A company that runs mining halls needs a water-cooled SHA-256 mining computer for standard 19-inch racks. The halls are dry indoor rooms with no cooling air to spare. Treated water reaches each rack in plastic tubes; the pump, filter and cooler belong to the site. One technician slides the unit onto the rack's support rails, connects water, three-phase mains and network at the front, and switches on. It then runs day and night.

Tubes must join and release by hand. If the water stops, the unit must cut its own power. A 12 mm test finger must not touch live mains parts. Failed electronics should be changeable without parting a water joint.

The maker is a sheet-metal and electronics works. Its stamping press forms ribs up to 200 mm long, and it has no press for case-sized sheets.

| Target or limit | Value |
|---|---|
| Yearly volume | 10,000 |
| Rack space | EIA-310, 2U (88.9 mm high), 450 mm between posts |
| Rack fixing | M6, columns 465.1 mm apart, outer holes 76.2 mm apart |
| Depth over everything | 700 mm at most |
| Mass | 25 kg at most |
| Output | 750 TH/s at least |
| Mains | 380 to 415 V three-phase, 16 A a phase, 10 kW at most |
| Water | 12 mm tube, 10 L/min, up to 4 bar |
| Full output | with water arriving at up to 35 °C |
| Hand pull when drawing it out | 200 N on each side |
| Factory cost without hashing chips and power supply | €600 at most |

# The design

**1. How many chips, and at what voltage**

The chip I can buy gives 3 TH/s for 28.5 W at 1.11 V. I put 72 on a board: 18 rows in series, four chips in parallel in each. A board then takes 18 x 1.11 = 20 V. Three boards give 648 TH/s, which is too little. Five take 10.3 kW, which is too much. Four give 288 x 3 = 864 TH/s for 8.2 kW. With the supply's losses I expect about 8.65 kW.

A 12 V supply would raise the current from 410 A to 684 A, with heavier copper everywhere, so I stay at 20 V.

**2. One cold plate, used on both faces**

A board is 114 x 398 mm. Four side by side need 456 mm, and the rack leaves 450. Two pairs in line need 796 mm of depth, and the limit is 700. Two stacked plates with boards on both faces need about 102 mm of height.

So one plate lies near mid-height, with two boards above and two below on the right, and the power supply on top at the left. The plate's underside is 34 mm up. The 38 mm supply then ends 2.3 mm below the lid.

The supply shares the water because its loss of some 440 W would otherwise need fans. It sits on two soft pads and gets the coldest water. Separate plates would add hose joints inside the case.

**3. Aluminium, brazed, with folded fins**

The plate is a 6.35 mm frame of 6061 between two 3003 skins, each 2.2 mm thick where boards and supply sit. It holds about 1.6 L of metal: 4.3 kg in aluminium, 14 kg in copper. Copper would break the mass limit and hurt the cost aim. A tube pressed into a groove would cool only a strip, while a pair of chips spans 26 mm.

Six lanes, each 34 mm wide, run in series. Every chip lies wholly over a lane. The fins, at 2.5 mm pitch, add wetted area and tie the skins together. At 4 bar an untied lane would stress a skin to 0.4 x 34² / (2 x 2.2²) = 48 MPa, and soft 3003 yields near 40. With fins the widest open span is 19 mm, which gives 15 MPa.

Water runs at 0.9 m/s between the fins and warms by 8,650 / (4,180 x 0.167) = 12.4 K.

**4. Pressing 288 chips evenly**

Chips lie in insulating gel whose beads hold it at 0.1 mm. That layer costs 28.5 x 0.0001 / (6 x 0.000064) = 7.4 K.

Hard screws would put every height error into the chips. Instead, twelve shoulder screws a board seat on the frame, and a spring under each head sets the force: 8.6 N/mm x 4.1 mm = 35 N. A backing plate spreads it through ribs that bear midway between the two chips of each pair. Each rib line is split into two ribs, 157 mm long at the foot, to suit the 200 mm press limit.

Screws from above and below are 8 mm apart in plan. In line, two 5 mm threads would collide in the 6.35 mm frame.

**5. 410 A without loading the boards**

Two tinned copper bars, 20 x 6.35 mm, run across the rear at 410 / 127 = 3.2 A/mm². Braided links of 35 mm² lead to copper blocks soldered on the boards, so the boards stay free to float on their springs.

Each plus block feeds its board through two 80 A fuses in parallel, soldered beside it, which share the board's 410 / 4 = 103 A. The supply's overload cut-out alone would let a faulty board draw all 410 A while the others idle, and catch fire. That current puts 205 A through each fuse, 2.6 times its rating.

**6. Tubes joined by hand**

A barb and clamp needs a tool, so each port has a push-in fitting. A collet with four steel teeth grips the tube, and pushing its flange in by 1.5 mm frees it. The 9 mm bore gives 2.6 m/s. Each fitting screws through the front panel into an aluminium port block that is brazed under the plate. It clamps the panel against the block, so plate and panel take the push of the tube together. At 20,000 fittings a year I expect the collet's mould to pay for itself.

**7. Case, ears and handles**

Tray and front panel are 1.2 mm steel, the lid 0.9 mm. All are turret punched and folded, as no large press is available. The side walls' long ribs, 545 mm at the foot, can be formed step by step in the turret, so the stamping press's 200 mm limit doesn't bind them.

One die-cast corner bracket, turned half round, serves both sides, so one mould is enough. Its ear is 88 mm high, with slots 76.2 mm apart. An ear only as high as the case would leave (86 - 76.2 - 7) / 2 = 1.4 mm of cast metal beyond them. This one leaves (88 - 76.2 - 7) / 2 = 2.4 mm at the post and, with the draft, 2.1 mm at the front, to be tested in the casting. The brackets sit 1 mm above the case's middle, so that the ears end level with its floor. The lid's front lip hangs over the panel and ends 1 mm short of the ears.

The handles are loops of 6 mm stainless rod. Their screws run through the brackets to the front panel.

**8. Lost flow and stray fingers**

A 65 °C thermostat on the plate is in series with the rocker switch in the supply's enable circuit, so it acts without the controller.

The lower front corners of the case are cut away, and a test finger can reach the rear of the mains inlet there. A 16 mm heat-shrink sleeve covers each phase's 6 mm tail and 10 mm of its wire.

**Making**

- Tray, lid, front panel: punched, folded, powder coated; one thickness a piece, formed collars for the M3 threads in tray and panel.
- Board carrier, backing plates: stamped galvanised strip, no paint.
- Corner bracket: die-cast A380; draft on walls and slots.
- Handle: bent 304 rod, ends butt-welded, tapped, polished.
- Cold plate: frame laser cut; stack pinned, furnace brazed, aged, skimmed flat, tapped. Needs skim stock and solid lands for every thread.
- Port block: sawn from an extruded angle, bored before brazing.
- Fitting body: turned from hexagon brass, nickel plated. Collet: acetal moulded over stamped teeth.
- Busbars and contact blocks: sawn from one size of copper bar, tapped, tinned.
- Boards: etched laminate, with heavy copper in the four that carry the chips; reflow soldered.
- Bought: chips, supply, fuses, inlet, switch, jack, links, insulators, sensors, thermostat, gel, seals, screws.

**Assembly**

1. Braze, finish and leak test the cold plate.
2. Screw on sensors and thermostat, stick on the pads and screw the supply down over them; bolt the busbars to the supply.
3. Lay on gel, upper boards, backing plates, springs, screws and links. Turn the module over once, repeat for the lower boards and plug in their cables, which can't be reached later.
4. Build up the front panel with brackets, handles, sleeved inlet, switch and control board; screw it to the inlet's port block.
5. Screw in the fittings and leak test.
6. Press posts and studs into the tray, fit the insulators, lower the module in with its panel and screw both down.
7. Plug in the other cables; fit lid, cap and label.
8. Test earth and insulation, run in, drain.

**Check against the brief**

- Rack space: met; 88 of 88.9 mm high over the ears and 445 of 450 mm wide over screw heads.
- Rack fixing: met; columns 465.1 mm apart, slots 76.2 mm apart.
- Depth: met, 600 of 700 mm.
- Mass: estimated at 19.2 kg; to be weighed.
- Output: 864 TH/s by the chips' rating; to be tested.
- Mains: about 8.65 kW, 13.1 A at 380 V; to be tested.
- Full output at 35 °C: to be tested. I estimate the hottest chip cases at 74 °C, or 82 °C where the gel is 0.2 mm thick, against my limit of 95.
- Water, 12 mm tube at 10 L/min and 4 bar: skins at 15 MPa, O-rings squeezed 18 and 20%; to be tested.
- Hand pull: about 145 MPa in the rod against 205; to be tested.
- Loss of flow: to be tested, and doubtful. When the thermostat opens beside the first chips' lane, the last lane is some 9 K warmer and its chips 27 K above that: 65 + 9 + 27 = 101 °C, past my 95. It must sit by the last lane and open sooner.
- Test finger: to be tested.
- Hook-up at the front: met; water, mains, network and switch are all on the panel.
- Running day and night: not shown; gel, seals and fuses need an endurance test.
- Joining and releasing tubes by hand: missed, as a tube can be freed under pressure. The grip is to be tested.
- Repair: met for the supply and upper boards, whose fixings all undo from above. To be tested for the control board, which sits partly under the front panel's top flange. To be tested for the lower boards. The fittings tie the panel to the plate, so the module lifts out with both still attached: its port blocks lie 12 mm up, clear of the tray's 10 mm lip, and the lip is open at the mains inlet. That lift, of some 14 kg, has to be tried with the tubes on.
- Cost: not costed; parts and work must be priced against the €600 before release. The aluminium plate, shared bracket, shared copper bar and punched case serve it.

Other trade-offs: the bars reach 4.5 A/mm² beside an insulator hole, and their heating in the fanless case is to be worked out. The board fuses must be seen to open on a shorted board before release, and a fault that draws less than their joint 160 A can still heat a board, so each needs a current sensor that trips the supply's shut-down input. The fittings have no valves, so the water is shut off first; the buyer must say whether each rack has valves. A tube freed too early would spray the live front at 4 bar, so hand couplings that shut both halves as they part must replace the fittings; their cost and pressure loss are to be worked out.

Still to be brought into the model that follows:

- Self-closing couplings; they hold up release.
- A lower-set thermostat beside the last lane.
- A current sensor on each board.

design.py (build123d, millimetres) builds the pieces and their assembly, and ends with product, the parts list, where each made piece names the folder of its shop programs. Part 1 of 2:

FILE: design.py
"""Water-cooled 2U rack miner: four hashboards and a power supply on one brazed cold plate."""
from math import cos, radians, tan

from build123d import *


# Case. The front panel's face is y = 0; each bend's inside radius is the sheet's thickness.
HALF_W, DEPTH, HEIGHT = 219, 560, 86
SHEET, LID_T, PLAY = 1.21, 0.91, 0.3  # the play takes the powder and the bends' scatter
SNUG = 0.1  # the tall side walls spring round the front panel's flanges
LID_Z, WALL_H = HEIGHT - LID_T, HEIGHT - 2 * LID_T
CORNER_X, CORNER_Y, LIP_H = 206, 25, 10  # the lower front corners are cut away
FLANGE, RELIEF_Y = 24, 6  # the front panel's top and side flanges
LID_SKIRT, LID_LIP = 10, 6
LID_SCREW_Z, LID_SCREW_Y, TOP_SCREW = 80.5, (17, 182), (105, 14)
REAR_SCREW_X = (-120, 120)
LID_X, LID_Y = HALF_W + PLAY - LID_T, (LID_T - PLAY, DEPTH + PLAY - LID_T)  # where the lid's bends start
PANEL_X, PANEL_Z = HALF_W - SNUG - 3 * SHEET, LID_Z - 2 * SHEET  # where the panel's bends start
M3_CLEAR, M4_CLEAR, M5_CLEAR, COLLAR_H, CORNER_R = 3.6, 4.5, 5.5, 1.1, 2

# Side walls; the left one mirrors the right
VENT_L, VENT_H, VENT_PITCH, VENT_MID = 12, 6, 17, 37
FIELD_Z = [VENT_MID + side * 14.7 for side in (-1, 1)]  # two recessed panels to a field, with a bar between them
VENT_Z = [z + 8.3 * k for z in FIELD_Z for k in (-1, 0, 1)]
FIELDS = [(85.5, 6), (228, 7), (387.5, 8)]  # middle, columns
FIELD_MARGIN, FIELD_H, FIELD_DEEP, FIELD_R = 13, 25.1, 1.2, 2
RIB_Z, RIB_L, RIB_W, RIB_H, RIB_R = 71.5, 540, 2.5, 2.5, 1
SLOTS = [(487, 51, VENT_L, 22), (522, 57, 20, VENT_H), (508, 22, 50, VENT_H), (508, 13, 50, VENT_H)]  # y, z, length, height

# Corner brackets and handles. EIA-310 rack: 482.6 over the ears, M6 slots 465.1 by 76.2 (the outer holes of 2U). The rack's rails carry the weight.
RACK_W, RACK_HOLES_X, RACK_HOLES_Z, RACK_SLOT = 482.6, 465.1, 76.2, (10.3, 7)
EAR_H, EAR_T = 88, 3
SLOT_DRAFT = 3  # the cast slots have the rack's size at the post and widen toward the front
SLEEVE_L, SLEEVE_WALL = 20.7, 2
LOOP_X, LOOP_W, LOOP_H, LOOP_R, ROD = 203, 28, 60, 7, 6  # on the rod's centre line
LOOP_SCREWS = [(0, LOOP_H / 2), (0, -LOOP_H / 2)]
LOOP_TAP, LOOP_DRILL, LOOP_HOLE = 3.9, 4.7, 3.4
EAR_SCREWS, EAR_BOSS, EAR_TAP, EAR_DRILL = [(7.5, -18), (7.5, 18)], 8.5, 5.6, 6.4  # close to the panel's side flange

# Front panel (x, z)
PORT_X, PORT_Z, PORT_HOLE = (27.5, 157.5), 23.5, 17
BLOCK_SCREW_X, BLOCK_SCREW_Z, LIP_SCREW_Z = (-20.5, 20.5), 40, 6.5
MAINS, MAINS_W, MAINS_H, MAINS_R = (-143.5, 32), 48, 32, 3
MAINS_SCREWS = [(MAINS[0] + dx, z) for z in (LIP_SCREW_Z, 50.5) for dx in (-30.5, 30.5)]
LIP_GAP = (MAINS[0] - 36, MAINS[0] + 36)  # the tray's lip leaves room for the inlet's flange
SHROUD_W, SHROUD_H, SHROUD_L, SHROUD_R = 36, 25, 20, 4
KEY_X, KEY_W, KEY_H, PIN_L, EARTH_LEAD = -7, 3, 4, 13, 4  # a rib lets the plug in one way only, and earth makes first
LATCH_W, LATCH_H, LATCH_Z = 8, 1.5, (5, 10)  # the plug's latch rides over this ramp and drops behind it
CAP_WALL, CAP_GRIP, STRAP_W, STRAP_X, PEG_X, PEG = 2, 4, 5, 33, 30, 3
SWITCH, SWITCH_HOLE, SWITCH_KEY, ROCK = (-68, 30), 20.2, 2, 20
JACK_Z, JACK_W, JACK_H, JACK_L, JACK_Y = 39, 16, 13.5, 21.3, -0.5
BUTTON_Z, LAMP_Z = (53, 23), (72, 65)
LABEL, BOND_SCREW = (21.5, 69), (138.5, 64)
LIP_SCREWS = [(x, LIP_SCREW_Z) for x in (-192, *(PORT_X[0] + dx for dx in BLOCK_SCREW_X), 192)]
BLOCK_SCREWS = [(PORT_X[0] + dx, BLOCK_SCREW_Z) for dx in BLOCK_SCREW_X]
CARRIER_SCREWS = [(-44, 30), (-44, 73)]

# Control board, upright behind the jack (y, z), and its carrier
CONTROL_X, CONTROL_T, CONTROL_Y, CONTROL_Z = -35.6, 1.6, (3, 93), (13, 81)
CONTROL_HOLES = [(y, z) for y in (18, 87) for z in (19, 70)]
RIBBON_PLUGS, AUX_PLUG, SENSOR_PLUGS = [(78, z) for z in (61, 50, 39, 28)], (64, 75), [(28, 63), (36, 63)]
JACK_PEGS = [(JACK_Y + 10.95, JACK_Z + side * 11.43 / 2) for side in (-1, 1)]
JACK_TABS = [(JACK_Y + 14, JACK_Z + side * 15.5 / 2) for side in (-1, 1)]
CONTROL_POST, CARRIER_FOOT, POST_M3, POST_M4 = 16, 13, 4.2, 7.1
CARRIER_X, CONTROL_TOP = CONTROL_X - CONTROL_POST, CONTROL_X + CONTROL_T
TAB_SCREW, TAB_Z, TAB_W, TAB_L = (-59.5, 60), 10, 16, 15  # stands on a post and takes the push of the plugs
CARRIER_Z = (TAB_Z + 2 * SHEET, CONTROL_Z[1])
EDGING_L, EDGING_LEG, EDGING_WALL = 40, 3, 0.8  # covers the carrier's rear edge where the supply's leads pass
JACK_X, BUTTON_X, LAMP_X = CONTROL_TOP + JACK_H / 2, CONTROL_TOP + 4, CONTROL_TOP + 2

# The front panel's openings
HANDLE_SCREWS, BRACKET_SCREWS = ([(side * (LOOP_X + x), EAR_H / 2 + z) for side in (-1, 1) for x, z in places] for places in (LOOP_SCREWS, EAR_SCREWS))
PANEL_HOLES = {
    M3_CLEAR: [*LIP_SCREWS, *MAINS_SCREWS, *BLOCK_SCREWS, *CARRIER_SCREWS, *HANDLE_SCREWS, *BRACKET_SCREWS, BOND_SCREW,
               *[(BUTTON_X, z) for z in BUTTON_Z], *[(LAMP_X, z) for z in LAMP_Z]],
    PEG: [(MAINS[0] + PEG_X, MAINS[1])],
    PORT_HOLE: [(x, PORT_Z) for x in PORT_X],
    SWITCH_HOLE: [SWITCH],
}
PANEL_WINDOWS = [(MAINS, MAINS_W + 0.4, MAINS_H + 0.4, MAINS_R), ((JACK_X, JACK_Z), JACK_H + 0.8, JACK_W + 0.8, 0.5),
                 ((SWITCH[0] + SWITCH_HOLE / 2 - 1, SWITCH[1]), 4, SWITCH_KEY + 0.3, 0.3)]

# Push-in fitting for 12 mm tube, M16 x 1; z runs outward from the hexagon's seat
HEX_AF, HEX_L, NOSE_D, BODY_L, WASHER_T = 22, 20, 21.6, 28, 2.5
HEX_CORNERS, HEX_CHAMFER = HEX_AF / cos(radians(30)), 1.1
NOSE_GROOVES, NOSE_GROOVE_W, NOSE_GROOVE_D = (23, 25.5), 0.8, 20.6
THREAD, THREAD_L, RELIEF_D, RELIEF_L = 16, 21, 14.4, 2
SEAT_D, SPIGOT_D, TAIL_L, GLAND_D, GLAND_W, GLAND_Z = 14, 13.9, 32, 11.6, 2, -28.5
BORE, SOCKET_D, SOCKET_Z, RING_D, RING_Z = 9, 12.2, 4, 15.3, (8, 10.5)
MOUTH_D, CONE_Z, CHAMBER_D, CHAMBER_Z = 15.2, (16, 20), 17.4, 12  # a cone of 15 degrees
COLLET_D, COLLET_T, COLLET_TRAVEL, COLLET_SLOT = 22, 3.5, 1.5, 2.6
COLLET_Z, TOOTH_Z, TIP_Z = BODY_L + COLLET_TRAVEL, 15.5, 14
TOOTH_D, TOOTH_ROOT_D, TOOTH_T, TOOTH_ARC, TOOTH_BEVEL = 11.4, 15, 0.38, 45, 35  # a stainless tooth in each finger
TOOTH_ANGLES = (45, 135, 225, 315)
COLLET_TOP = COLLET_Z + COLLET_T
COLLET_BORE = [(12.3, TOOTH_Z), (12.5, COLLET_Z), (16, COLLET_TOP)]
COLLET_TIP = (12.6, TIP_Z)
COLLET_OUTSIDE = [(COLLET_D - 1.5, COLLET_TOP), (COLLET_D - 0.2, COLLET_TOP - 0.7), (COLLET_D, COLLET_Z + 0.1), (14.9, COLLET_Z),
                  (14.9, CONE_Z[1] + 0.55), (16.4, CONE_Z[0] + 1.82), (16.4, TOOTH_Z - 0.3), (15, TIP_Z)]

# Port block
BLOCK_W, BLOCK_L, BLOCK_LEG, BLOCK_Z, BLOCK_TOP = 50, 53, 8, 12, 45
PORT_TAP, PORT_DRILL, PORT_DEEP, RISER_D, RISER_Y = 19.5, 21.2, 47, 12, 41
LEAD_IN_D, LEAD_IN_ANGLE = 14.8, 30  # guides the port seal into its bore

# Hashboards: 18 rows in series, 4 chips of 28.5 W in parallel in each; 20 V, 2,050 W a board
BOARD_X, BOARD_W, BOARD_T, BOARD_Y = (30, 146), 114, 2, (100, 498)
CHIP, CHIP_H, CHIP_X, ROW_PITCH = 8, 1.1, (-34, -16, 16, 34), 18
BUS_VOLTS, CHIP_WATTS = 20, 28.5
CHIP_Y = [156 + ROW_PITCH * k for k in range(18)]
HEADER_Y, GEL_W, GEL_T = 105, 30, 0.1  # the gel's beads set its thickness on the highest chips; it fills the gap over the others

# Clamping: twelve springs of 35 N press a backing plate, whose ribs bear midway between the chips of each pair
PAIR_X, SCREW_X, SCREW_Y = (-25, 25), 50, CHIP_Y[1::3]
STAGGER = 4  # the screws of a board and of the one turned over beneath it miss each other
BOARD_SCREWS = [(side * SCREW_X, y + side * STAGGER) for side in (-1, 1) for y in SCREW_Y]
BACKING_L, STRIP_W, STRIP_L, STRIP_T = 326, 6, 316, 1
BACKING_RIB_L, BACKING_RIBS = 152, [(x, y) for x in PAIR_X for y in CHIP_Y[4::9]]
SHOULDER_D, SHOULDER_L, SHOULDER_SLOT, SPRING_D, SPRING_WIRE, SPRING_FREE = 5, 20, 8, 7.6, 1, 14

# Cold plate: one serpentine of six finned lanes, the supply's two first; 10 L/min run at 0.9 m/s and warm by 12 K
PLATE_Z, SKIN, SKIN_STOCK, SKIM_Y, FRAME_T = 34, 2.2, 2.66, 90, 6.35  # both faces are skimmed flat after brazing, the lower one behind the ports
PLATE_HALF_W, PLATE_Y, PLATE_NOTCH = 214.5, (10, 498), (2, 96)
PLATE_CORNERS = [(PLATE_NOTCH[0], PLATE_Y[0]), (PLATE_HALF_W, PLATE_Y[0]), (PLATE_HALF_W, PLATE_Y[1]), (-PLATE_HALF_W, PLATE_Y[1]),
                 (-PLATE_HALF_W, PLATE_NOTCH[1]), PLATE_NOTCH]
LANE_W, LANE_Y, GALLERY, FEED_Y = 34, (144, 474), 16, 112
FIN_T, FIN_PITCH, FIN_COUNT, FIN_L = 0.3, 2.5, 14, 324
FRAME_Z, PLATE_TOP, LANE_MID = PLATE_Z + SKIN, PLATE_Z + 2 * SKIN + FRAME_T, sum(LANE_Y) / 2
SKIM = SKIN_STOCK - SKIN
BLOCK_SEAT = PLATE_Z - SKIM
PIN_D, PIN_HOLE, PIN_DEEP, PIN_X, PIN_Y = 6, 6.1, 5.5, (-16, 16), 20  # pins keep blocks, skins and frame in place in the furnace
BLOCK_PINS, PLATE_PINS = [(x + dx, PIN_Y) for x in PORT_X for dx in PIN_X], [(-200, 486), (200, 486)]
PLATE_POSTS = [(x, y) for x in (-208, -38, 208) for y in (170, 448)]
SCREW_PAIRS = [(x + side * SCREW_X, y) for x in BOARD_X for side in (-1, 1) for y in SCREW_Y]
UPPER_TAPS, LOWER_TAPS = ([(x0 + side * x, y) for x0 in BOARD_X for x, y in BOARD_SCREWS] for side in (-1, 1))
BOARD_OFF, BACKING_OFF = SKIN + GEL_T + CHIP_H + BOARD_T, STRIP_T + RIB_H + SHEET  # frame to board's back, and on to the springs
SPRING_L = SHOULDER_L - BOARD_OFF - BACKING_OFF

# Power supply, screwed on from above through wells in its case
SUPPLY_X, SUPPLY_W, SUPPLY_H, SUPPLY_Y = -125, 154, 38, (106, 500)
SUPPLY_BASE, WELL_D, WING_X, WING_Y, OUTPUT_L, OUTPUT_T = 4.5, 11, -155, 556, 60, 6  # the output tabs stand out of a wing at the rear
SUPPLY_SCREWS = [(SUPPLY_X + dx, y) for dx in (-67, 0, 67) for y in (170, LANE_MID, 448)]
LANE_X = [SUPPLY_X - 35, SUPPLY_X + 35, *(x + dx for x in BOARD_X for dx in PAIR_X)]
PAD_W, PAD_L, PAD_T, PAD_SET = 23, 322, 1, 0.8  # a squeezed pad spreads in its recess, which is as wide as a lane

# Busbars on insulators; braided links lead to blocks that are soldered to the boards, so that these float on their springs
BUS_Y, CONTACT_X = (520, 546), (-26, 26)  # plus, minus
BUS_W, BUS_X, CONTACT_L, CONTACT_Y = 20, (-150, 202), 20, 486
FUSE, FUSE_X = (12, 8, 5), [CONTACT_X[0] + side * 18 for side in (-1, 1)]  # two in parallel, one on each side of the plus block
OUTPUT_X, INSULATOR_X, INSULATOR_H = (SUPPLY_X - 15, SUPPLY_X + 15), (-60, 192), 35
BUS_TAPS = [*OUTPUT_X, *(x + dx for x in BOARD_X for dx in CONTACT_X)]
INSULATORS = [(x, y) for x in INSULATOR_X for y in BUS_Y]
LINK_T, LINK_END, LINK_RAMP, LINK_DROP = 3, 9, 12, BOARD_OFF + FRAME_T
LINK_L = [y - CONTACT_Y for y in BUS_Y]
BUS_WASHER_D, BUS_WASHER_T = 11, 1.2  # DIN 6796, drawn pressed flat

# A thermistor beside the inlet's channel and one beside the outlet's; a thermostat beside the first chips' lane
SENSORS, THERMOSTAT = [(PORT_X[0] + 15, 70), (PORT_X[1] - 15, 70)], (-38, LANE_MID)
THERMOSTAT_D, THERMOSTAT_H, THERMOSTAT_PITCH, THERMOSTAT_TABS = 16, 19, 24, (-4, 4)
SENSOR_SCREWS = [*SENSORS, *((THERMOSTAT[0], THERMOSTAT[1] + side * THERMOSTAT_PITCH / 2) for side in (-1, 1))]
SKIN_HOLES = {M3_CLEAR: SENSOR_SCREWS + SUPPLY_SCREWS, M4_CLEAR: PLATE_POSTS, PIN_HOLE: BLOCK_PINS + PLATE_PINS}

# Terminals. Rocker and thermostat in series enable the supply; 12 V, a control bus and a shut-down line go to the control board
MAINS_POLES, MAINS_BACK, POLE_D, POLE_TAIL = (-10.5, -3.5, 3.5, 10.5), 30, 3.5, 6  # earth, L1, L2, L3
SHRINK_D, SHRINK_BORE, SHRINK_L = 5, POLE_D + 0.1, 16  # a shrunk sleeve covers each phase's tail and the end of its wire
SWITCH_TABS, SWITCH_BACK = (-4, 4), 24
SUPPLY_MAINS, SUPPLY_ENABLE, SUPPLY_AUX, SUPPLY_PLUG_Z = (-180, -168, -156, -144), (-96, -90), (-80, -74, -68, -62, -56), 22
EARTH_STUD, STUD_D, LUG_T, LUG_L, LOCK_T = (-185, 70), 4, 0.8, 14, 0.5

UP, DOWN = (Align.CENTER, Align.CENTER, Align.MIN), (Align.CENTER, Align.CENTER, Align.MAX)


def span(x, y, z):
    """A block between limits."""
    with Locations((x[0], y[0], z[0])):
        Box(x[1] - x[0], y[1] - y[0], z[1] - z[0], align=Align.MIN)


def flange(root, outward, inside, length, reach, t):
    """A square flange whose bend starts at root, on the sheet's outer face."""
    with BuildSketch(Plane(root, x_dir=outward, z_dir=Vector(outward).cross(Vector(inside)))) as section:
        with Locations((0, 2 * t)):
            Circle(2 * t)
            Circle(t, mode=Mode.SUBTRACT)
        Rectangle(2 * t, 2 * t, align=Align.MIN, mode=Mode.INTERSECT)
        with Locations((t, 2 * t)):
            Rectangle(t, reach - 2 * t, align=Align.MIN)
    extrude(section.sketch, amount=length / 2, both=True)


def emboss(face, length, width, radius, height):
    """A flat-topped form that rises from a face of the sheet."""
    for drop, mode in ((0, Mode.ADD), (SHEET, Mode.SUBTRACT)):
        with BuildSketch(face.offset(-drop)) as foot:
            RectangleRounded(length + 2 * height, width + 2 * height, radius + height)
        extrude(foot.sketch, amount=height, taper=45, mode=mode)


def collar(at, way):
    """An extruded hole, tapped M3, on the sheet's inner face."""
    with Locations(Plane(at, z_dir=way)):
        Cylinder((3 + SHEET) / 2, COLLAR_H, align=UP)
        Cylinder(3 / 2, 4 * SHEET, mode=Mode.SUBTRACT)


def holes(plane, places, diameter, depth=6):
    """Holes that reach to both sides of a plane."""
    with Locations(plane), Locations(*places):
        Cylinder(diameter / 2, 2 * depth, mode=Mode.SUBTRACT)


def turned(*profile):
    """Revolves (diameter, z) corners about z."""
    with BuildSketch(Plane.XZ) as section:
        Polygon(*[(d / 2, z) for d, z in profile], align=None)
    revolve(section.sketch, Axis.Z)


def field_length(columns):
    return (columns - 1) * VENT_PITCH + 2 * FIELD_MARGIN


def make_tray():
    bend, inner = 2 * SHEET, HALF_W - SHEET
    with BuildPart() as side:
        flange((HALF_W - bend, (CORNER_Y + DEPTH - bend) / 2, 0), (1, 0, 0), (0, 0, 1), DEPTH - bend - CORNER_Y, WALL_H, SHEET)
        span((inner, HALF_W), (SHEET + PLAY, CORNER_Y), (LIP_H, WALL_H))
        emboss(Plane((HALF_W, DEPTH / 2, RIB_Z), (0, 1, 0), (1, 0, 0)), RIB_L, RIB_W, RIB_R, RIB_H)
        for y, columns in FIELDS:
            for z in FIELD_Z:
                emboss(Plane((inner, y, z), (0, 1, 0), (-1, 0, 0)), field_length(columns), FIELD_H, FIELD_R, FIELD_DEEP)
        with BuildSketch(Plane.YZ.offset(HALF_W)):
            for y, columns in FIELDS:
                with Locations(*[(y, z) for z in VENT_Z]), GridLocations(VENT_PITCH, 0, columns, 1):
                    Rectangle(VENT_L, VENT_H)
            for y, z, length, height in SLOTS:
                with Locations((y, z)):
                    Rectangle(length, height)
        extrude(amount=-3 * SHEET, mode=Mode.SUBTRACT)
        holes(Plane.YZ.offset(HALF_W), [(LID_SCREW_Y[0], LID_SCREW_Z)], M3_CLEAR)
        collar((inner, LID_SCREW_Y[1], LID_SCREW_Z), (-1, 0, 0))
    with BuildPart() as tray:
        span((bend - HALF_W, HALF_W - bend), (CORNER_Y, DEPTH - bend), (0, SHEET))
        span((-CORNER_X, CORNER_X), (SHEET + bend, CORNER_Y), (0, SHEET))
        add([side.part, side.part.mirror(Plane.YZ)])
        flange((0, DEPTH - bend, 0), (0, 1, 0), (0, 0, 1), 2 * (HALF_W - bend), WALL_H, SHEET)  # rear wall
        for left, right in ((-CORNER_X, LIP_GAP[0]), (LIP_GAP[1], CORNER_X)):
            flange(((left + right) / 2, SHEET + bend, 0), (0, -1, 0), (0, 0, 1), right - left, LIP_H, SHEET)
        for x in REAR_SCREW_X:
            collar((x, DEPTH - SHEET, LID_SCREW_Z), (0, -1, 0))
        for x, z in LIP_SCREWS:
            collar((x, 2 * SHEET, z), (0, 1, 0))
        holes(Plane.XY, [TAB_SCREW], POST_M3)
        holes(Plane.XY, PLATE_POSTS, POST_M4)
        holes(Plane.XY, [EARTH_STUD, *INSULATORS], STUD_D)
    return tray.part


def make_lid():
    with BuildPart() as lid:
        span((-LID_X, LID_X), LID_Y, (LID_Z, HEIGHT))
        for side in (-1, 1):
            flange((side * LID_X, DEPTH / 2, HEIGHT), (side, 0, 0), (0, 0, -1), LID_Y[1] - LID_Y[0], LID_SKIRT, LID_T)
        flange((0, LID_Y[0], HEIGHT), (0, -1, 0), (0, 0, -1), 2 * (LOOP_X - 1), LID_LIP, LID_T)  # ends short of the ears
        flange((0, LID_Y[1], HEIGHT), (0, 1, 0), (0, 0, -1), 2 * LID_X, LID_SKIRT, LID_T)
        holes(Plane.YZ, [(y, LID_SCREW_Z) for y in LID_SCREW_Y], M3_CLEAR, RACK_W / 2)
        holes(Plane.XZ.offset(-DEPTH), [(x, LID_SCREW_Z) for x in REAR_SCREW_X], M3_CLEAR)
        holes(Plane.XY.offset(HEIGHT), [TOP_SCREW], M3_CLEAR)
    return lid.part

def make_front_panel():
    with BuildPart() as panel:
        span((-PANEL_X, PANEL_X), (0, SHEET), (LIP_H, PANEL_Z))
        span((-CORNER_X, CORNER_X), (0, SHEET), (0, LIP_H))
        flange((0, 0, PANEL_Z), (0, 0, 1), (0, 1, 0), 2 * PANEL_X, FLANGE, SHEET)
        collar((*TOP_SCREW, LID_Z - SHEET), (0, 0, -1))
        for side in (-1, 1):
            flange((side * PANEL_X, 0, (LIP_H + PANEL_Z) / 2), (side, 0, 0), (0, 1, 0), PANEL_Z - LIP_H, FLANGE, SHEET)
            span(sorted((side * (PANEL_X + SHEET), side * (PANEL_X + 2 * SHEET))), (RELIEF_Y, FLANGE), (PANEL_Z, WALL_H))
            collar((side * (PANEL_X + SHEET), LID_SCREW_Y[0], LID_SCREW_Z), (-side, 0, 0))
        for diameter, places in PANEL_HOLES.items():
            holes(Plane.XZ, places, diameter)
        with BuildSketch(Plane.XZ):
            for at, width, height, radius in PANEL_WINDOWS:
                with Locations(at):
                    RectangleRounded(width, height, radius)
        extrude(amount=-SHEET, mode=Mode.SUBTRACT)
    return panel.part

def make_corner_bracket(drilled=True):
    """A die-cast finger pocket with a rack ear; the handle's screws pass through the two tall bosses."""
    width, height, radius = LOOP_W + ROD, LOOP_H + ROD, LOOP_R + ROD / 2
    with BuildPart() as bracket:
        with BuildSketch():
            RectangleRounded(width, height, radius)
        extrude(amount=SLEEVE_L, taper=1)
        with BuildSketch():
            RectangleRounded(RACK_W / 2 - LOOP_X, EAR_H, 2, align=(Align.MIN, Align.CENTER))
        extrude(amount=EAR_T, taper=2)
        fillet(bracket.edges(Select.NEW).filter_by_position(Axis.Z, EAR_T - 0.1, EAR_T + 0.1), 0.6)
        with BuildSketch(Plane.XY.offset(SLEEVE_L)):
            RectangleRounded(width - 2 * SLEEVE_WALL, height - 2 * SLEEVE_WALL, radius - SLEEVE_WALL)
        extrude(amount=EAR_T - SLEEVE_L, taper=2, mode=Mode.SUBTRACT)
        with BuildSketch():
            with Locations(*[(x + 2.5, y) for x, y in EAR_SCREWS]):
                SlotCenterToCenter(5, 6.6)
        extrude(amount=EAR_BOSS, taper=2)
        floor = bracket.faces().filter_by(Plane.XY).sort_by_distance((0, 0, EAR_T))[0]
        fillet(floor.edges(), 1)
        with GridLocations(0, LOOP_H - 1.2, 1, 2):
            Cone(3.5, 2.6, SLEEVE_L, align=UP)
        if drilled:
            holes(Plane.XY, LOOP_SCREWS, LOOP_HOLE, SLEEVE_L)
            holes(Plane.XY, EAR_SCREWS, 3, EAR_TAP)
            holes(Plane.XY, EAR_SCREWS, 2.5, EAR_DRILL)
        with BuildSketch():
            with Locations((RACK_HOLES_X / 2 - LOOP_X, 0)), GridLocations(0, RACK_HOLES_Z, 1, 2):
                SlotOverall(*RACK_SLOT)
        extrude(amount=EAR_T, taper=-SLOT_DRAFT, mode=Mode.SUBTRACT)
    return bracket.part


def make_handle():
    """A loop of bright-drawn rod, whose ends meet in the middle of its outer upright."""
    with BuildPart() as handle:
        with BuildSketch(Plane.XY.offset(ROD / 2), mode=Mode.PRIVATE) as loop:
            RectangleRounded(LOOP_W, LOOP_H, LOOP_R)
        with BuildSketch(Plane.XZ):
            with Locations((LOOP_W / 2, ROD / 2)):
                Circle(ROD / 2)
        sweep(path=loop.sketch.wire())
        with Locations(*LOOP_SCREWS):
            Cylinder(3 / 2, LOOP_TAP, align=UP, mode=Mode.SUBTRACT)
            Cylinder(2.5 / 2, LOOP_DRILL, align=UP, mode=Mode.SUBTRACT)
    return handle.part


def make_carrier():
    with BuildPart() as carrier:
        span((CARRIER_X, CARRIER_X + SHEET), (3 * SHEET, CONTROL_Y[1]), CARRIER_Z)
        flange((CARRIER_X, 3 * SHEET, sum(CARRIER_Z) / 2), (0, -1, 0), (1, 0, 0), CARRIER_Z[1] - CARRIER_Z[0], CARRIER_FOOT, SHEET)
        flange((CARRIER_X + SHEET, TAB_SCREW[1], CARRIER_Z[0]), (0, 0, -1), (-1, 0, 0), TAB_W, TAB_L, SHEET)
        holes(Plane.XY.offset(TAB_Z), [TAB_SCREW], M3_CLEAR)
        holes(Plane.YZ.offset(CARRIER_X), CONTROL_HOLES, POST_M3)
        for x, z in CARRIER_SCREWS:
            collar((x, 2 * SHEET, z), (0, 1, 0))
    return carrier.part


def make_control_board():
    with BuildPart() as board:
        span(CONTROL_Y, CONTROL_Z, (0, CONTROL_T))
        holes(Plane.XY, CONTROL_HOLES, 3.2)
        holes(Plane.XY, JACK_PEGS, 3.25)
        holes(Plane.XY, JACK_TABS, 1.6)
    return board.part


def make_hashboard():
    with BuildPart() as board:
        span((-BOARD_W / 2, BOARD_W / 2), BOARD_Y, (0, BOARD_T))
        holes(Plane.XY, BOARD_SCREWS, M5_CLEAR)
    return board.part


def make_backing_plate():
    with BuildPart() as plate:
        with BuildSketch():
            with Locations((0, LANE_MID)):
                RectangleRounded(BOARD_W, BACKING_L, CORNER_R)
        extrude(amount=SHEET)
        for x, y in BACKING_RIBS:
            emboss(Plane((x, y, SHEET), (0, 1, 0), (0, 0, 1)), BACKING_RIB_L, RIB_W, RIB_R, RIB_H)
        holes(Plane.XY, BOARD_SCREWS, M5_CLEAR)
    return plate.part


def plate_outline():
    with BuildSketch() as outline:
        Polygon(*PLATE_CORNERS, align=None)
        fillet(outline.vertices(), CORNER_R)
    return outline.sketch


def channel():
    """The water's way from the inlet's riser to the outlet's."""
    g, w = GALLERY / 2, LANE_W / 2
    front, rear = (LANE_Y[0] - GALLERY, LANE_Y[0]), (LANE_Y[1], LANE_Y[1] + GALLERY)
    runs = [((x - w, x + w), LANE_Y) for x in LANE_X]
    runs += [((LANE_X[k] - w, LANE_X[k + 1] + w), front if k % 2 else rear) for k in range(5)]
    runs += [((PORT_X[0] - g, PORT_X[0] + g), (RISER_Y - g, FEED_Y)), ((LANE_X[0] - w, PORT_X[0] + g), (FEED_Y - g, FEED_Y + g)),
             ((LANE_X[0] - w, LANE_X[0] - w + GALLERY), (FEED_Y, front[0])), ((LANE_X[0] - w, LANE_X[0] + w), front),
             ((PORT_X[1] - g, LANE_X[5] + w), front), ((PORT_X[1] - g, PORT_X[1] + g), (RISER_Y - g, front[0]))]
    with BuildSketch() as way:
        for x, y in runs:
            with Locations((x[0], y[0])):
                Rectangle(x[1] - x[0], y[1] - y[0], align=Align.MIN)
        fillet(way.vertices(), CORNER_R)
    return way.sketch


def make_channel_frame():
    with BuildPart() as frame:
        with BuildSketch():
            add(plate_outline())
            add(channel(), mode=Mode.SUBTRACT)
        extrude(amount=FRAME_T)
        holes(Plane.XY, UPPER_TAPS + LOWER_TAPS + SENSOR_SCREWS + SUPPLY_SCREWS, 3, FRAME_T)
        holes(Plane.XY, PLATE_POSTS, M4_CLEAR, FRAME_T)
        holes(Plane.XY, BLOCK_PINS + PLATE_PINS, PIN_HOLE, FRAME_T)
    return frame.part


def make_upper_skin(thickness=SKIN):
    with BuildPart() as skin:
        with BuildSketch():
            add(plate_outline())
            with Locations(*SCREW_PAIRS):
                SlotCenterToCenter(2 * STAGGER, SHOULDER_SLOT, rotation=90, mode=Mode.SUBTRACT)
        extrude(amount=thickness)
        for diameter, places in SKIN_HOLES.items():
            holes(Plane.XY, places, diameter)
    return skin.part


def make_lower_skin():
    with BuildPart() as skin:
        add(make_upper_skin(SKIN_STOCK))
        holes(Plane.XY, [(x, RISER_Y) for x in PORT_X], RISER_D)
        with Locations((0, SKIM_Y, 0)):
            Box(RACK_W, DEPTH, SKIM, align=(Align.CENTER, Align.MIN, Align.MIN), mode=Mode.SUBTRACT)
    return skin.part


def make_fin():
    with BuildPart() as fin:
        with BuildSketch(Plane.XZ):
            with Locations(*[(k * FIN_PITCH, FRAME_T / 2) for k in range(FIN_COUNT)]):
                Rectangle(FIN_T, FRAME_T)
            with Locations(*[((k + 0.5) * FIN_PITCH, FIN_T / 2 if k % 2 else FRAME_T - FIN_T / 2) for k in range(FIN_COUNT - 1)]):
                Rectangle(FIN_PITCH, FIN_T)
        extrude(amount=-FIN_L)
    return fin.part


def block_profile(stock=0):
    """The port block's section (y, z), with stock on the brazing face and behind the leg."""
    leg, seat = BLOCK_LEG + stock, BLOCK_SEAT + stock
    return [(0, BLOCK_Z), (BLOCK_L, BLOCK_Z), (BLOCK_L, seat), (leg, seat), (leg, BLOCK_TOP), (0, BLOCK_TOP)]


def drill_point(diameter):
    return diameter / 2 / tan(radians(140 / 2))


def make_port_block():
    with BuildPart() as block:
        with BuildSketch(Plane.YZ):
            Polygon(*block_profile(), align=None)
        extrude(amount=BLOCK_W / 2, both=True)
        holes(Plane.XZ, [(0, PORT_Z)], THREAD, PORT_TAP)
        holes(Plane.XZ, [(0, PORT_Z)], SEAT_D, PORT_DEEP)
        for diameter, depth in ((THREAD - 1, PORT_DRILL), (SEAT_D - 0.5, PORT_DEEP + 0.5)):
            holes(Plane.XZ, [(0, PORT_Z)], diameter, depth)
            with Locations(Plane((0, depth, PORT_Z), z_dir=(0, 1, 0))):
                Cone(diameter / 2, 0, drill_point(diameter), align=UP, mode=Mode.SUBTRACT)
        with Locations(Plane((0, PORT_DRILL, PORT_Z), z_dir=(0, 1, 0))):
            Cone(LEAD_IN_D / 2, 0, LEAD_IN_D / 2 / tan(radians(LEAD_IN_ANGLE)), align=UP, mode=Mode.SUBTRACT)
        holes(Plane.XY.offset(PLATE_Z), [(0, RISER_Y - SHEET)], RISER_D, PLATE_Z - PORT_Z)
        holes(Plane.XY.offset(BLOCK_SEAT), [(x, PIN_Y - SHEET) for x in PIN_X], PIN_HOLE, PIN_DEEP)
        holes(Plane.XZ, [(x, BLOCK_SCREW_Z) for x in BLOCK_SCREW_X], 3, BLOCK_LEG)
    return block.part


def make_fitting_body():
    gland = GLAND_Z - GLAND_W / 2, GLAND_Z + GLAND_W / 2
    with BuildPart() as body:
        turned((BORE, -TAIL_L), (SPIGOT_D - 1, -TAIL_L), (SPIGOT_D, 0.5 - TAIL_L), (SPIGOT_D, gland[0]), (GLAND_D, gland[0]),
               (GLAND_D, gland[1]), (SPIGOT_D, gland[1]), (SPIGOT_D, -THREAD_L), (THREAD, 1 - THREAD_L),
               (THREAD, -RELIEF_L), (RELIEF_D, -RELIEF_L), (RELIEF_D, 0), (HEX_CORNERS, 0), (HEX_CORNERS, HEX_L - HEX_CHAMFER), (NOSE_D, HEX_L),
               (NOSE_D, BODY_L - 0.5), (NOSE_D - 1, BODY_L), (MOUTH_D, BODY_L), (MOUTH_D, CONE_Z[1]), (CHAMBER_D, CONE_Z[0]),
               (CHAMBER_D, CHAMBER_Z), (SOCKET_D, CHAMBER_Z), (SOCKET_D, RING_Z[1]), (RING_D, RING_Z[1]), (RING_D, RING_Z[0]),
               (SOCKET_D, RING_Z[0]), (SOCKET_D, SOCKET_Z), (BORE, SOCKET_Z))
        with BuildSketch():
            RegularPolygon(HEX_AF / 2, 6, major_radius=False)
        extrude(amount=TAIL_L + BODY_L, both=True, mode=Mode.INTERSECT)
        with BuildSketch(*[Plane.XY.offset(z) for z in NOSE_GROOVES]):
            Circle(HEX_CORNERS / 2)
            Circle(NOSE_GROOVE_D / 2, mode=Mode.SUBTRACT)
        extrude(amount=NOSE_GROOVE_W, mode=Mode.SUBTRACT)
    return body.part


def make_collet_tooth():
    """The tube slides in over the bevel; the edge cuts in when it is pulled back."""
    edge, root = TOOTH_D / 2, TOOTH_ROOT_D / 2
    with BuildPart() as tooth:
        with BuildSketch(Plane.XZ.rotated((0, 0, -TOOTH_ARC / 2))):
            Polygon((edge, 0), (root, 0), (root, TOOTH_T), (edge + TOOTH_T / tan(radians(TOOTH_BEVEL)), TOOTH_T), align=None)
        revolve(axis=Axis.Z, revolution_arc=TOOTH_ARC)
    return tooth.part


def collet_teeth():
    return [Location((0, 0, TOOTH_Z), (0, 0, angle)) * make_collet_tooth() for angle in TOOTH_ANGLES]


def make_collet():
    """Four fingers, whose heads the body's cone closes on the tube; pushing the flange frees them."""
    teeth = collet_teeth()
    with BuildPart() as collet:
        turned(COLLET_TIP, *COLLET_BORE, *COLLET_OUTSIDE)
        add(teeth, mode=Mode.SUBTRACT)
        with BuildSketch(Plane.XZ, Plane.YZ):
            with Locations((0, TIP_Z)):
                Trapezoid(COLLET_SLOT, BODY_L - TIP_Z, 88, align=(Align.CENTER, Align.MIN))
        extrude(amount=COLLET_D, both=True, mode=Mode.SUBTRACT)
    return collet.part


def cap_pocket(length):
    with BuildPart() as pocket:
        with BuildSketch(Plane.XY.offset(SHROUD_L)):
            RectangleRounded(SHROUD_W - 0.4, SHROUD_H - 0.4, SHROUD_R)
        extrude(amount=-length)
    return pocket.part


def make_inlet_cap():
    """Rubber cap, stretched over the inlet's shroud; its strap ends in a barbed peg."""
    face, loop = SHROUD_L + CAP_WALL, SHROUD_L / 2
    with BuildPart() as cap:
        with BuildSketch(Plane.XY.offset(face)):
            RectangleRounded(SHROUD_W + 2 * CAP_WALL, SHROUD_H + 2 * CAP_WALL, SHROUD_R + CAP_WALL)
        extrude(amount=-CAP_WALL - CAP_GRIP)
        fillet(cap.edges().group_by(Axis.Z)[-1], 1)
        with Locations((0, 0, face)):
            Box(SHROUD_W, STRAP_W, 0.8, align=UP)
        with BuildSketch(Plane.XZ):
            with BuildLine():
                Line((SHROUD_W / 2, face - CAP_WALL / 2), (STRAP_X, face - CAP_WALL / 2))
                JernArc((STRAP_X, face - CAP_WALL / 2), (1, 0), loop, -180)
                Line((STRAP_X, CAP_WALL / 2), (PEG_X - PEG, CAP_WALL / 2))
            trace(line_width=CAP_WALL)
        extrude(amount=STRAP_W / 2, both=True)
        with Locations((PEG_X, 0, 0)):
            Cylinder(PEG / 2, SHEET, align=DOWN)
        with Locations((PEG_X, 0, -SHEET)):
            Cone(1, PEG / 2 + 0.6, 3, align=DOWN)
        add(cap_pocket(CAP_GRIP), mode=Mode.SUBTRACT)
    return cap.part


def make_busbar():
    with BuildPart() as bar:
        span(BUS_X, (-BUS_W / 2, BUS_W / 2), (0, FRAME_T))
        holes(Plane.XY, [(x, 0) for x in BUS_TAPS], 5, FRAME_T)
        holes(Plane.XY, [(x, 0) for x in INSULATOR_X], M5_CLEAR, FRAME_T)
    return bar.part


def make_contact_block():
    with BuildPart() as block:
        Box(CONTACT_L, BUS_W, FRAME_T, align=UP)
        Hole(5 / 2)
    return block.part


def make_film(width, length, thickness):
    """Pads, strips and spread gel."""
    with BuildPart() as film:
        with BuildSketch():
            RectangleRounded(width, length, CORNER_R)
        extrude(amount=thickness)
    return film.part


def make_thermal_pad():
    return make_film(PAD_W, PAD_L, PAD_T)


def make_insulating_strip():
    return make_film(STRIP_W, STRIP_L, STRIP_T)


def make_ring(outside, bore, height):
    """Springs, washers, sleeves and standoffs."""
    with BuildPart() as ring:
        Cylinder(outside / 2, height, align=UP)
        Hole(bore / 2)
    return ring.part


def make_spring():
    return make_ring(SPRING_D, SPRING_D - 2 * SPRING_WIRE, SPRING_L)


# Bought parts
def make_slab(length, width, height):
    with BuildPart() as slab:
        Box(length, width, height, align=UP)
    return slab.part


def make_screw(d, length, head, height, shoulder=0):
    """A pan or wafer head with a cross recess; the head bears on z = 0."""
    with BuildPart() as screw:
        Cylinder(head / 2, height, align=UP)
        fillet(screw.edges().sort_by(Axis.Z)[-1], height / 2)
        with Locations((0, 0, height)), PolarLocations(0, 2, 0, 180):
            Box(head / 2, head / 8, height / 2, align=DOWN, mode=Mode.SUBTRACT)
        Cylinder(d / 2, shoulder + length, align=DOWN)
        if shoulder:
            Cylinder(SHOULDER_D / 2, shoulder, align=DOWN)
    return screw.part


def make_nut(d, flats, height):
    with BuildPart() as nut:
        with BuildSketch():
            RegularPolygon(flats / 2, 6, major_radius=False)
            Circle(d / 2, mode=Mode.SUBTRACT)
        extrude(amount=height)
    return nut.part


def make_round(d, length):
    with BuildPart() as stud:
        Cylinder(d / 2, length, align=UP)
    return stud.part


def make_o_ring(bore, cord):
    with BuildPart() as ring:
        Torus((bore + cord) / 2, cord / 2)
    return ring.part


def make_lug(bore):
    with BuildPart() as lug:
        Cylinder(bore, LUG_T, align=UP)
        span((0, LUG_L), (-2, 2), (0, LUG_T))
        span((LUG_L - 6, LUG_L), (-2, 2), (0, 4))
        Hole(bore / 2)
    return lug.part


def make_link(length):
    """Braid with pressed ends, from a contact block down to its busbar."""
    high, low, foot = LINK_T / 2, LINK_T / 2 - LINK_DROP, length - BUS_W / 2
    with BuildPart() as link:
        with BuildSketch(Plane.YZ):
            with BuildLine():
                FilletPolyline((-LINK_END, high), (foot - LINK_RAMP, high), (foot, low), (length + LINK_END, low), radius=4)
            trace(line_width=LINK_T)
        extrude(amount=BUS_W / 2, both=True)
        holes(Plane.XY, [(0, 0), (0, length)], M5_CLEAR, LINK_DROP)
    return link.part


def make_edge_strip():
    """A channel that grips the sheet's edge, which lies along z."""
    with BuildPart() as strip:
        span((-EDGING_WALL, SHEET + EDGING_WALL), (-EDGING_LEG, EDGING_WALL), (-EDGING_L, 0))
        fillet(strip.edges().filter_by(Axis.Z).group_by(Axis.Y)[-1], EDGING_WALL)
        Box(SHEET, EDGING_LEG, EDGING_L, align=(Align.MIN, Align.MAX, Align.MAX), mode=Mode.SUBTRACT)
    return strip.part

def make_insulator():
    with BuildPart() as post:
        with BuildSketch():
            RegularPolygon(13 / 2, 6, major_radius=False)
        extrude(amount=INSULATOR_H)
        for z in (0, INSULATOR_H):
            holes(Plane.XY.offset(z), [(0, 0)], 4, 12)
    return post.part


def make_thermostat():
    with BuildPart() as thermostat:
        with BuildSketch():
            SlotCenterToCenter(THERMOSTAT_PITCH, 7, rotation=90)
        extrude(amount=LUG_T)
        Cylinder(THERMOSTAT_D / 2, THERMOSTAT_H - 8, align=UP)
        with Locations(*[(x, 0) for x in THERMOSTAT_TABS]):
            Box(0.8, 4.8, THERMOSTAT_H, align=UP)
        holes(Plane.XY, [(0, side * THERMOSTAT_PITCH / 2) for side in (-1, 1)], 3.2)
    return thermostat.part

def make_power_inlet():
    screws = [(x - MAINS[0], z - MAINS[1]) for x, z in MAINS_SCREWS]
    (left, low), (right, high) = screws[0], screws[-1]
    with BuildPart() as inlet:
        span((left - 4, right + 4), (low - 4, high + 4), (-8, -SHEET))
        with BuildSketch(Plane.XY.offset(1.5)):
            RectangleRounded(MAINS_W, MAINS_H, MAINS_R)
        extrude(amount=-1.5 - MAINS_BACK + POLE_TAIL)
        with BuildSketch():
            RectangleRounded(SHROUD_W, SHROUD_H, SHROUD_R)
        extrude(amount=SHROUD_L)
        with BuildSketch(Plane.XY.offset(SHROUD_L)):
            RectangleRounded(SHROUD_W - 4, SHROUD_H - 4, SHROUD_R - 2)
        extrude(amount=-SHROUD_L, mode=Mode.SUBTRACT)
        span((KEY_X - KEY_W / 2, KEY_X + KEY_W / 2), (-SHROUD_H / 2, 2 + KEY_H - SHROUD_H / 2), (0, SHROUD_L))
        with BuildSketch(Plane.YZ):
            Polygon((SHROUD_H / 2, LATCH_Z[0]), (SHROUD_H / 2 + LATCH_H, LATCH_Z[0]), (SHROUD_H / 2, LATCH_Z[1]), align=None)
        extrude(amount=LATCH_W / 2, both=True)
        with Locations(*[(x, 0, -MAINS_BACK) for x in MAINS_POLES]):
            Cylinder(POLE_D / 2, MAINS_BACK + PIN_L, align=UP)
        with Locations((MAINS_POLES[0], 0, PIN_L)):
            Cylinder(POLE_D / 2, EARTH_LEAD, align=UP)
        holes(Plane.XY, screws, 3, 8)
        holes(Plane.XY, [(PEG_X, 0)], 6, 8)
    return inlet.part


def make_switch_body():
    with BuildPart() as body:
        turned((0, -17), (19.8, -17), (19.8, -5), (21, -SHEET), (19.8, -SHEET), (19.8, 0), (23, 0), (23, 2), (22, 2.5), (22, 4),
               (21, 4.5), (21, 6), (20, 6.5), (18.5, 6.5), (18.5, 1), (0, 1))
        span((0, 10.8), (-SWITCH_KEY / 2, SWITCH_KEY / 2), (-5, 0))
        with Locations(*[(0, y, -SWITCH_BACK) for y in SWITCH_TABS]):
            Box(4.8, 0.8, 8, align=UP)
    return body.part


def make_rocker():
    with BuildPart() as rocker:
        with BuildSketch(Plane.YZ):
            Polygon((-8, 1), (0, 1), (8, 1 + 8 * tan(radians(ROCK))), (8, 10), (0, 7.5), (-8, 7), align=None)
        extrude(amount=8, both=True)
        Cylinder(7.5, 12, align=UP, mode=Mode.INTERSECT)
    return rocker.part


def make_jack():
    """Shielded RJ45 socket for the 11.7 mm plug of IEC 60603-7."""
    with BuildPart() as jack:
        span((0, JACK_L), (-JACK_W / 2, JACK_W / 2), (0, JACK_H))
        with Locations((0, 0, 7.7)):
            Box(28, 11.9, 8, mode=Mode.SUBTRACT)
        with Locations((0, 0, 2.7)):
            Box(28, 6.2, 2.4, mode=Mode.SUBTRACT)
    return jack.part


def make_power_supply():
    with BuildPart() as supply:
        span((SUPPLY_X - SUPPLY_W / 2, SUPPLY_X + SUPPLY_W / 2), SUPPLY_Y, (0, SUPPLY_H))
        span((SUPPLY_X - SUPPLY_W / 2, WING_X), (SUPPLY_Y[1], WING_Y), (0, SUPPLY_H))
        fillet(supply.edges().filter_by(Axis.Y).group_by(Axis.Z)[-1], 2)
        with Locations(*[(x, LANE_MID, 0) for x in LANE_X[:2]]):
            Box(LANE_W, PAD_L + 4, PAD_SET, align=UP, mode=Mode.SUBTRACT)
        with Locations(*[(WING_X + OUTPUT_L / 2, y, -SKIN) for y in BUS_Y]):
            Box(OUTPUT_L, BUS_W, OUTPUT_T, align=UP)
        with Locations(*[(x, SUPPLY_Y[0] - 4, SUPPLY_PLUG_Z) for x in SUPPLY_MAINS]):
            Box(10, 8, 16)
        with Locations(*[(x, SUPPLY_Y[0] - 4, SUPPLY_PLUG_Z) for x in SUPPLY_ENABLE + SUPPLY_AUX]):
            Box(5, 8, 8)
        holes(Plane.XY, SUPPLY_SCREWS, M3_CLEAR)
        holes(Plane.XY.offset(SUPPLY_H), SUPPLY_SCREWS, WELL_D, SUPPLY_H - SUPPLY_BASE)
        holes(Plane.XY, [(x, y) for x in OUTPUT_X for y in BUS_Y], M5_CLEAR)
    return supply.part


def front(x, z, out=0):
    """On the front panel, with z pointing out of it."""
    return Location((x, -out, z), (90, 0, 0))


def behind(x, z, y):
    return Location((x, y, z), (-90, 0, 0))


def under(x, y, z):
    return Location((x, y, z), (0, 180, 0))


def beside(side, x, y, z):
    return Location((side * x, y, z), (0, side * 90, 0))


if __name__ == "__main__":
    frame_top = FRAME_Z + FRAME_T
    boards = [*(under(x, 0, frame_top + BOARD_OFF) for x in BOARD_X), *(Pos(x, 0, FRAME_Z - BOARD_OFF) for x in BOARD_X)]
    spring_seats = [board * under(x, y, -BACKING_OFF) for board in boards for x, y in BOARD_SCREWS]
    plus_ends, minus_ends = ([board * under(x, CONTACT_Y, -FRAME_T) for board in boards] for x in CONTACT_X)
    link_seats = [end * Pos(0, y, z) for ends in zip(plus_ends, minus_ends) for end, length in zip(ends, LINK_L)
                  for y, z in ((0, LINK_T), (length, LINK_T - LINK_DROP))]
    output_seats = [Pos(x, y, frame_top + OUTPUT_T) for x in OUTPUT_X for y in BUS_Y]
    corners = [front(side * LOOP_X, EAR_H / 2) * Rot(0, 0, 90 - side * 90) for side in (-1, 1)]
    fittings = [front(x, PORT_Z, WASHER_T) for x in PORT_X]
    control = Plane((CONTROL_X, 0, 0), (0, 1, 0), (1, 0, 0)).location
    lid_out, lid_rear = HALF_W + PLAY + LID_T, DEPTH + PLAY + LID_T
    first_nut = SHEET + LUG_T + LOCK_T  # the inlet's earth has a nut of its own
    lugs = [Pos(*EARTH_STUD, z) * Rot(0, 0, angle) for z, angle in ((SHEET, -90), (first_nut + 3.2, 90), (first_nut + 3.2 + LUG_T, 0))]
    earth_nuts = first_nut, lugs[2].position.Z + LUG_T + LOCK_T
    bracket, handle, block, fin, pad = make_corner_bracket(), make_handle(), make_port_block(), make_fin(), make_thermal_pad()
    hashboard, chip, spring, busbar, contact = make_hashboard(), make_slab(CHIP, CHIP, CHIP_H), make_spring(), make_busbar(), make_contact_block()
    backing, strip, gel = make_backing_plate(), make_insulating_strip(), make_film(GEL_W, PAD_L, GEL_T)
    plus_link, minus_link, insulator, stud = make_link(LINK_L[0]), make_link(LINK_L[1]), make_insulator(), make_round(STUD_D, 10)
    block_pin, plate_pin, small_lug, fuse = make_round(PIN_D, 16), make_round(PIN_D, 10), make_lug(3.2), make_slab(*FUSE)
    body, collet, tooth, washer = make_fitting_body(), make_collet(), make_collet_tooth(), make_ring(28, 17, WASHER_T)
    port_seal, tube_seal = make_o_ring(11.5, 1.5), make_o_ring(11.5, 2)
    m3x6, m3x8, m3x25, shoulder = make_screw(3, 6, 5.6, 2.4), make_screw(3, 8, 5.6, 2.4), make_screw(3, 25, 5.6, 2.4), make_screw(3, 5, 8.5, 2.4, SHOULDER_L)
    m3x12, m4x16, m5x10, m5x16 = make_screw(3, 12, 5.6, 2.4), make_screw(4, 16, 8, 3.1), make_screw(5, 10, 9.5, 3.7), make_screw(5, 16, 9.5, 3.7)
    bus_washer, lock_washer = make_ring(BUS_WASHER_D, 5.3, BUS_WASHER_T), make_ring(6, 3.2, LOCK_T)
    earth_lug, earth_washer, earth_nut = make_lug(4.3), make_ring(8, 4.3, LOCK_T), make_nut(4, 7, 3.2)
    plate_post, board_post = make_ring(POST_M4, 4, PLATE_Z), make_ring(POST_M3, 3, CONTROL_POST)
    sleeve, sleeve_y = make_ring(SHRINK_D, SHRINK_BORE, SHRINK_L), MAINS_BACK - POLE_TAIL

    assembly = Compound(children=[
        Pos() * make_tray(),  # Tray-1
        Pos() * make_lid(),  # Lid-1
        Pos() * make_front_panel(),  # Front panel-1
        *[at * bracket for at in corners],  # Corner bracket
        *[at * Pos(0, 0, SLEEVE_L) * handle for at in corners],  # Handle
        *[behind(x, z, SHEET) * m3x25 for x, z in HANDLE_SCREWS],  # Handle screw
        *[behind(x, z, SHEET) * m3x6 for x, z in BRACKET_SCREWS],  # Bracket screw
        *[front(x, z) * m3x6 for x, z in LIP_SCREWS + BLOCK_SCREWS + CARRIER_SCREWS + [BOND_SCREW]],  # Panel screw
        *[beside(side, lid_out, y, LID_SCREW_Z) * m3x6 for side in (-1, 1) for y in LID_SCREW_Y],  # Lid screw
        *[behind(x, LID_SCREW_Z, lid_rear + LOCK_T) * m3x6 for x in REAR_SCREW_X],  # Lid screw
        Pos(*TOP_SCREW, HEIGHT) * make_screw(3, 5, 6, 0.8),  # Top screw-1
        front(*LABEL) * make_slab(42, 11.5, 0.1),  # Serial label-1
        front(*MAINS) * make_power_inlet(),  # Power inlet-1
        *[front(x, z) * m3x8 for x, z in MAINS_SCREWS],  # Inlet screw
        *[behind(MAINS[0] + x, MAINS[1], sleeve_y) * sleeve for x in MAINS_POLES[1:]],  # Terminal sleeve
        front(*MAINS) * make_inlet_cap(),  # Inlet cap-1
        front(*SWITCH) * make_switch_body(),  # Switch body-1
        front(*SWITCH) * make_rocker(),  # Rocker-1
        Pos() * make_carrier(),  # Board carrier-1
        Pos(CARRIER_X, CONTROL_Y[1], CARRIER_Z[1]) * make_edge_strip(),  # Edge strip-1
        *[beside(1, CARRIER_X, y, z) * board_post for y, z in CONTROL_HOLES],  # Board standoff
        control * make_control_board(),  # Control board-1
        control * Pos(JACK_Y, JACK_Z, CONTROL_T) * make_jack(),  # Network jack-1
        *[beside(1, CONTROL_TOP, y, z) * m3x6 for y, z in CONTROL_HOLES],  # Board screw
        Pos(*TAB_SCREW, 0) * make_ring(POST_M3, 3, TAB_Z),  # Carrier standoff-1
        Pos(*TAB_SCREW, TAB_Z + SHEET) * m3x6,  # Carrier screw-1
        *[at * body for at in fittings],  # Fitting body
        *[at * collet for at in fittings],  # Collet
        *[at * Location((0, 0, TOOTH_Z), (0, 0, angle)) * tooth for at in fittings for angle in TOOTH_ANGLES],  # Collet tooth
        *[at * Pos(0, 0, sum(RING_Z) / 2) * tube_seal for at in fittings],  # Tube seal
        *[at * Pos(0, 0, GLAND_Z) * port_seal for at in fittings],  # Port seal
        *[front(x, PORT_Z) * washer for x in PORT_X],  # Fitting washer
        *[Pos(x, SHEET, 0) * block for x in PORT_X],  # Port block
        Pos(0, 0, BLOCK_SEAT) * make_lower_skin(),  # Lower skin-1
        Pos(0, 0, FRAME_Z) * make_channel_frame(),  # Channel frame-1
        *[Pos(x - (FIN_COUNT - 1) * FIN_PITCH / 2, LANE_MID - FIN_L / 2, FRAME_Z) * fin for x in LANE_X],  # Fin
        Pos(0, 0, frame_top) * make_upper_skin(),  # Upper skin-1
        *[Pos(x, y, BLOCK_SEAT - PIN_DEEP) * block_pin for x, y in BLOCK_PINS],  # Block pin
        *[Pos(x, y, PLATE_Z + 0.4) * plate_pin for x, y in PLATE_PINS],  # Plate pin
        *[Pos(x, LANE_MID, PLATE_TOP) * pad for x in LANE_X[:2]],  # Thermal pad
        *[at * Pos(x, LANE_MID, BOARD_T + CHIP_H) * gel for at in boards for x in PAIR_X],  # Thermal gel
        *[at * hashboard for at in boards],  # Hashboard
        *[at * Pos(x, y, BOARD_T) * chip for at in boards for y in CHIP_Y for x in CHIP_X],  # Hash chip
        *[at * Pos(x, CONTACT_Y, -FRAME_T) * contact for at in boards for x in CONTACT_X],  # Contact block
        *[at * Pos(x, CONTACT_Y, -FUSE[2]) * fuse for at in boards for x in FUSE_X],  # Board fuse
        *[at * Pos(x, LANE_MID, -STRIP_T) * strip for at in boards for x in PAIR_X],  # Insulating strip
        *[at * Pos(0, 0, -BACKING_OFF) * backing for at in boards],  # Backing plate
        *[at * spring for at in spring_seats],  # Spring
        *[at * Pos(0, 0, SPRING_L) * shoulder for at in spring_seats],  # Shoulder screw
        Pos(0, 0, PLATE_TOP) * make_power_supply(),  # Power supply-1
        *[Pos(x, y, PLATE_TOP + SUPPLY_BASE) * m3x12 for x, y in SUPPLY_SCREWS],  # Supply screw
        *[Pos(0, y, FRAME_Z) * busbar for y in BUS_Y],  # Busbar
        *[at * plus_link for at in plus_ends],  # Plus link
        *[at * minus_link for at in minus_ends],  # Minus link
        *[at * bus_washer for at in link_seats + output_seats],  # Bus washer
        *[at * Pos(0, 0, BUS_WASHER_T) * m5x10 for at in link_seats],  # Bus bolt
        *[at * Pos(0, 0, BUS_WASHER_T) * m5x16 for at in output_seats],  # Terminal screw

        *[Pos(x, y, 0) * stud for x, y in INSULATORS],  # Insulator stud
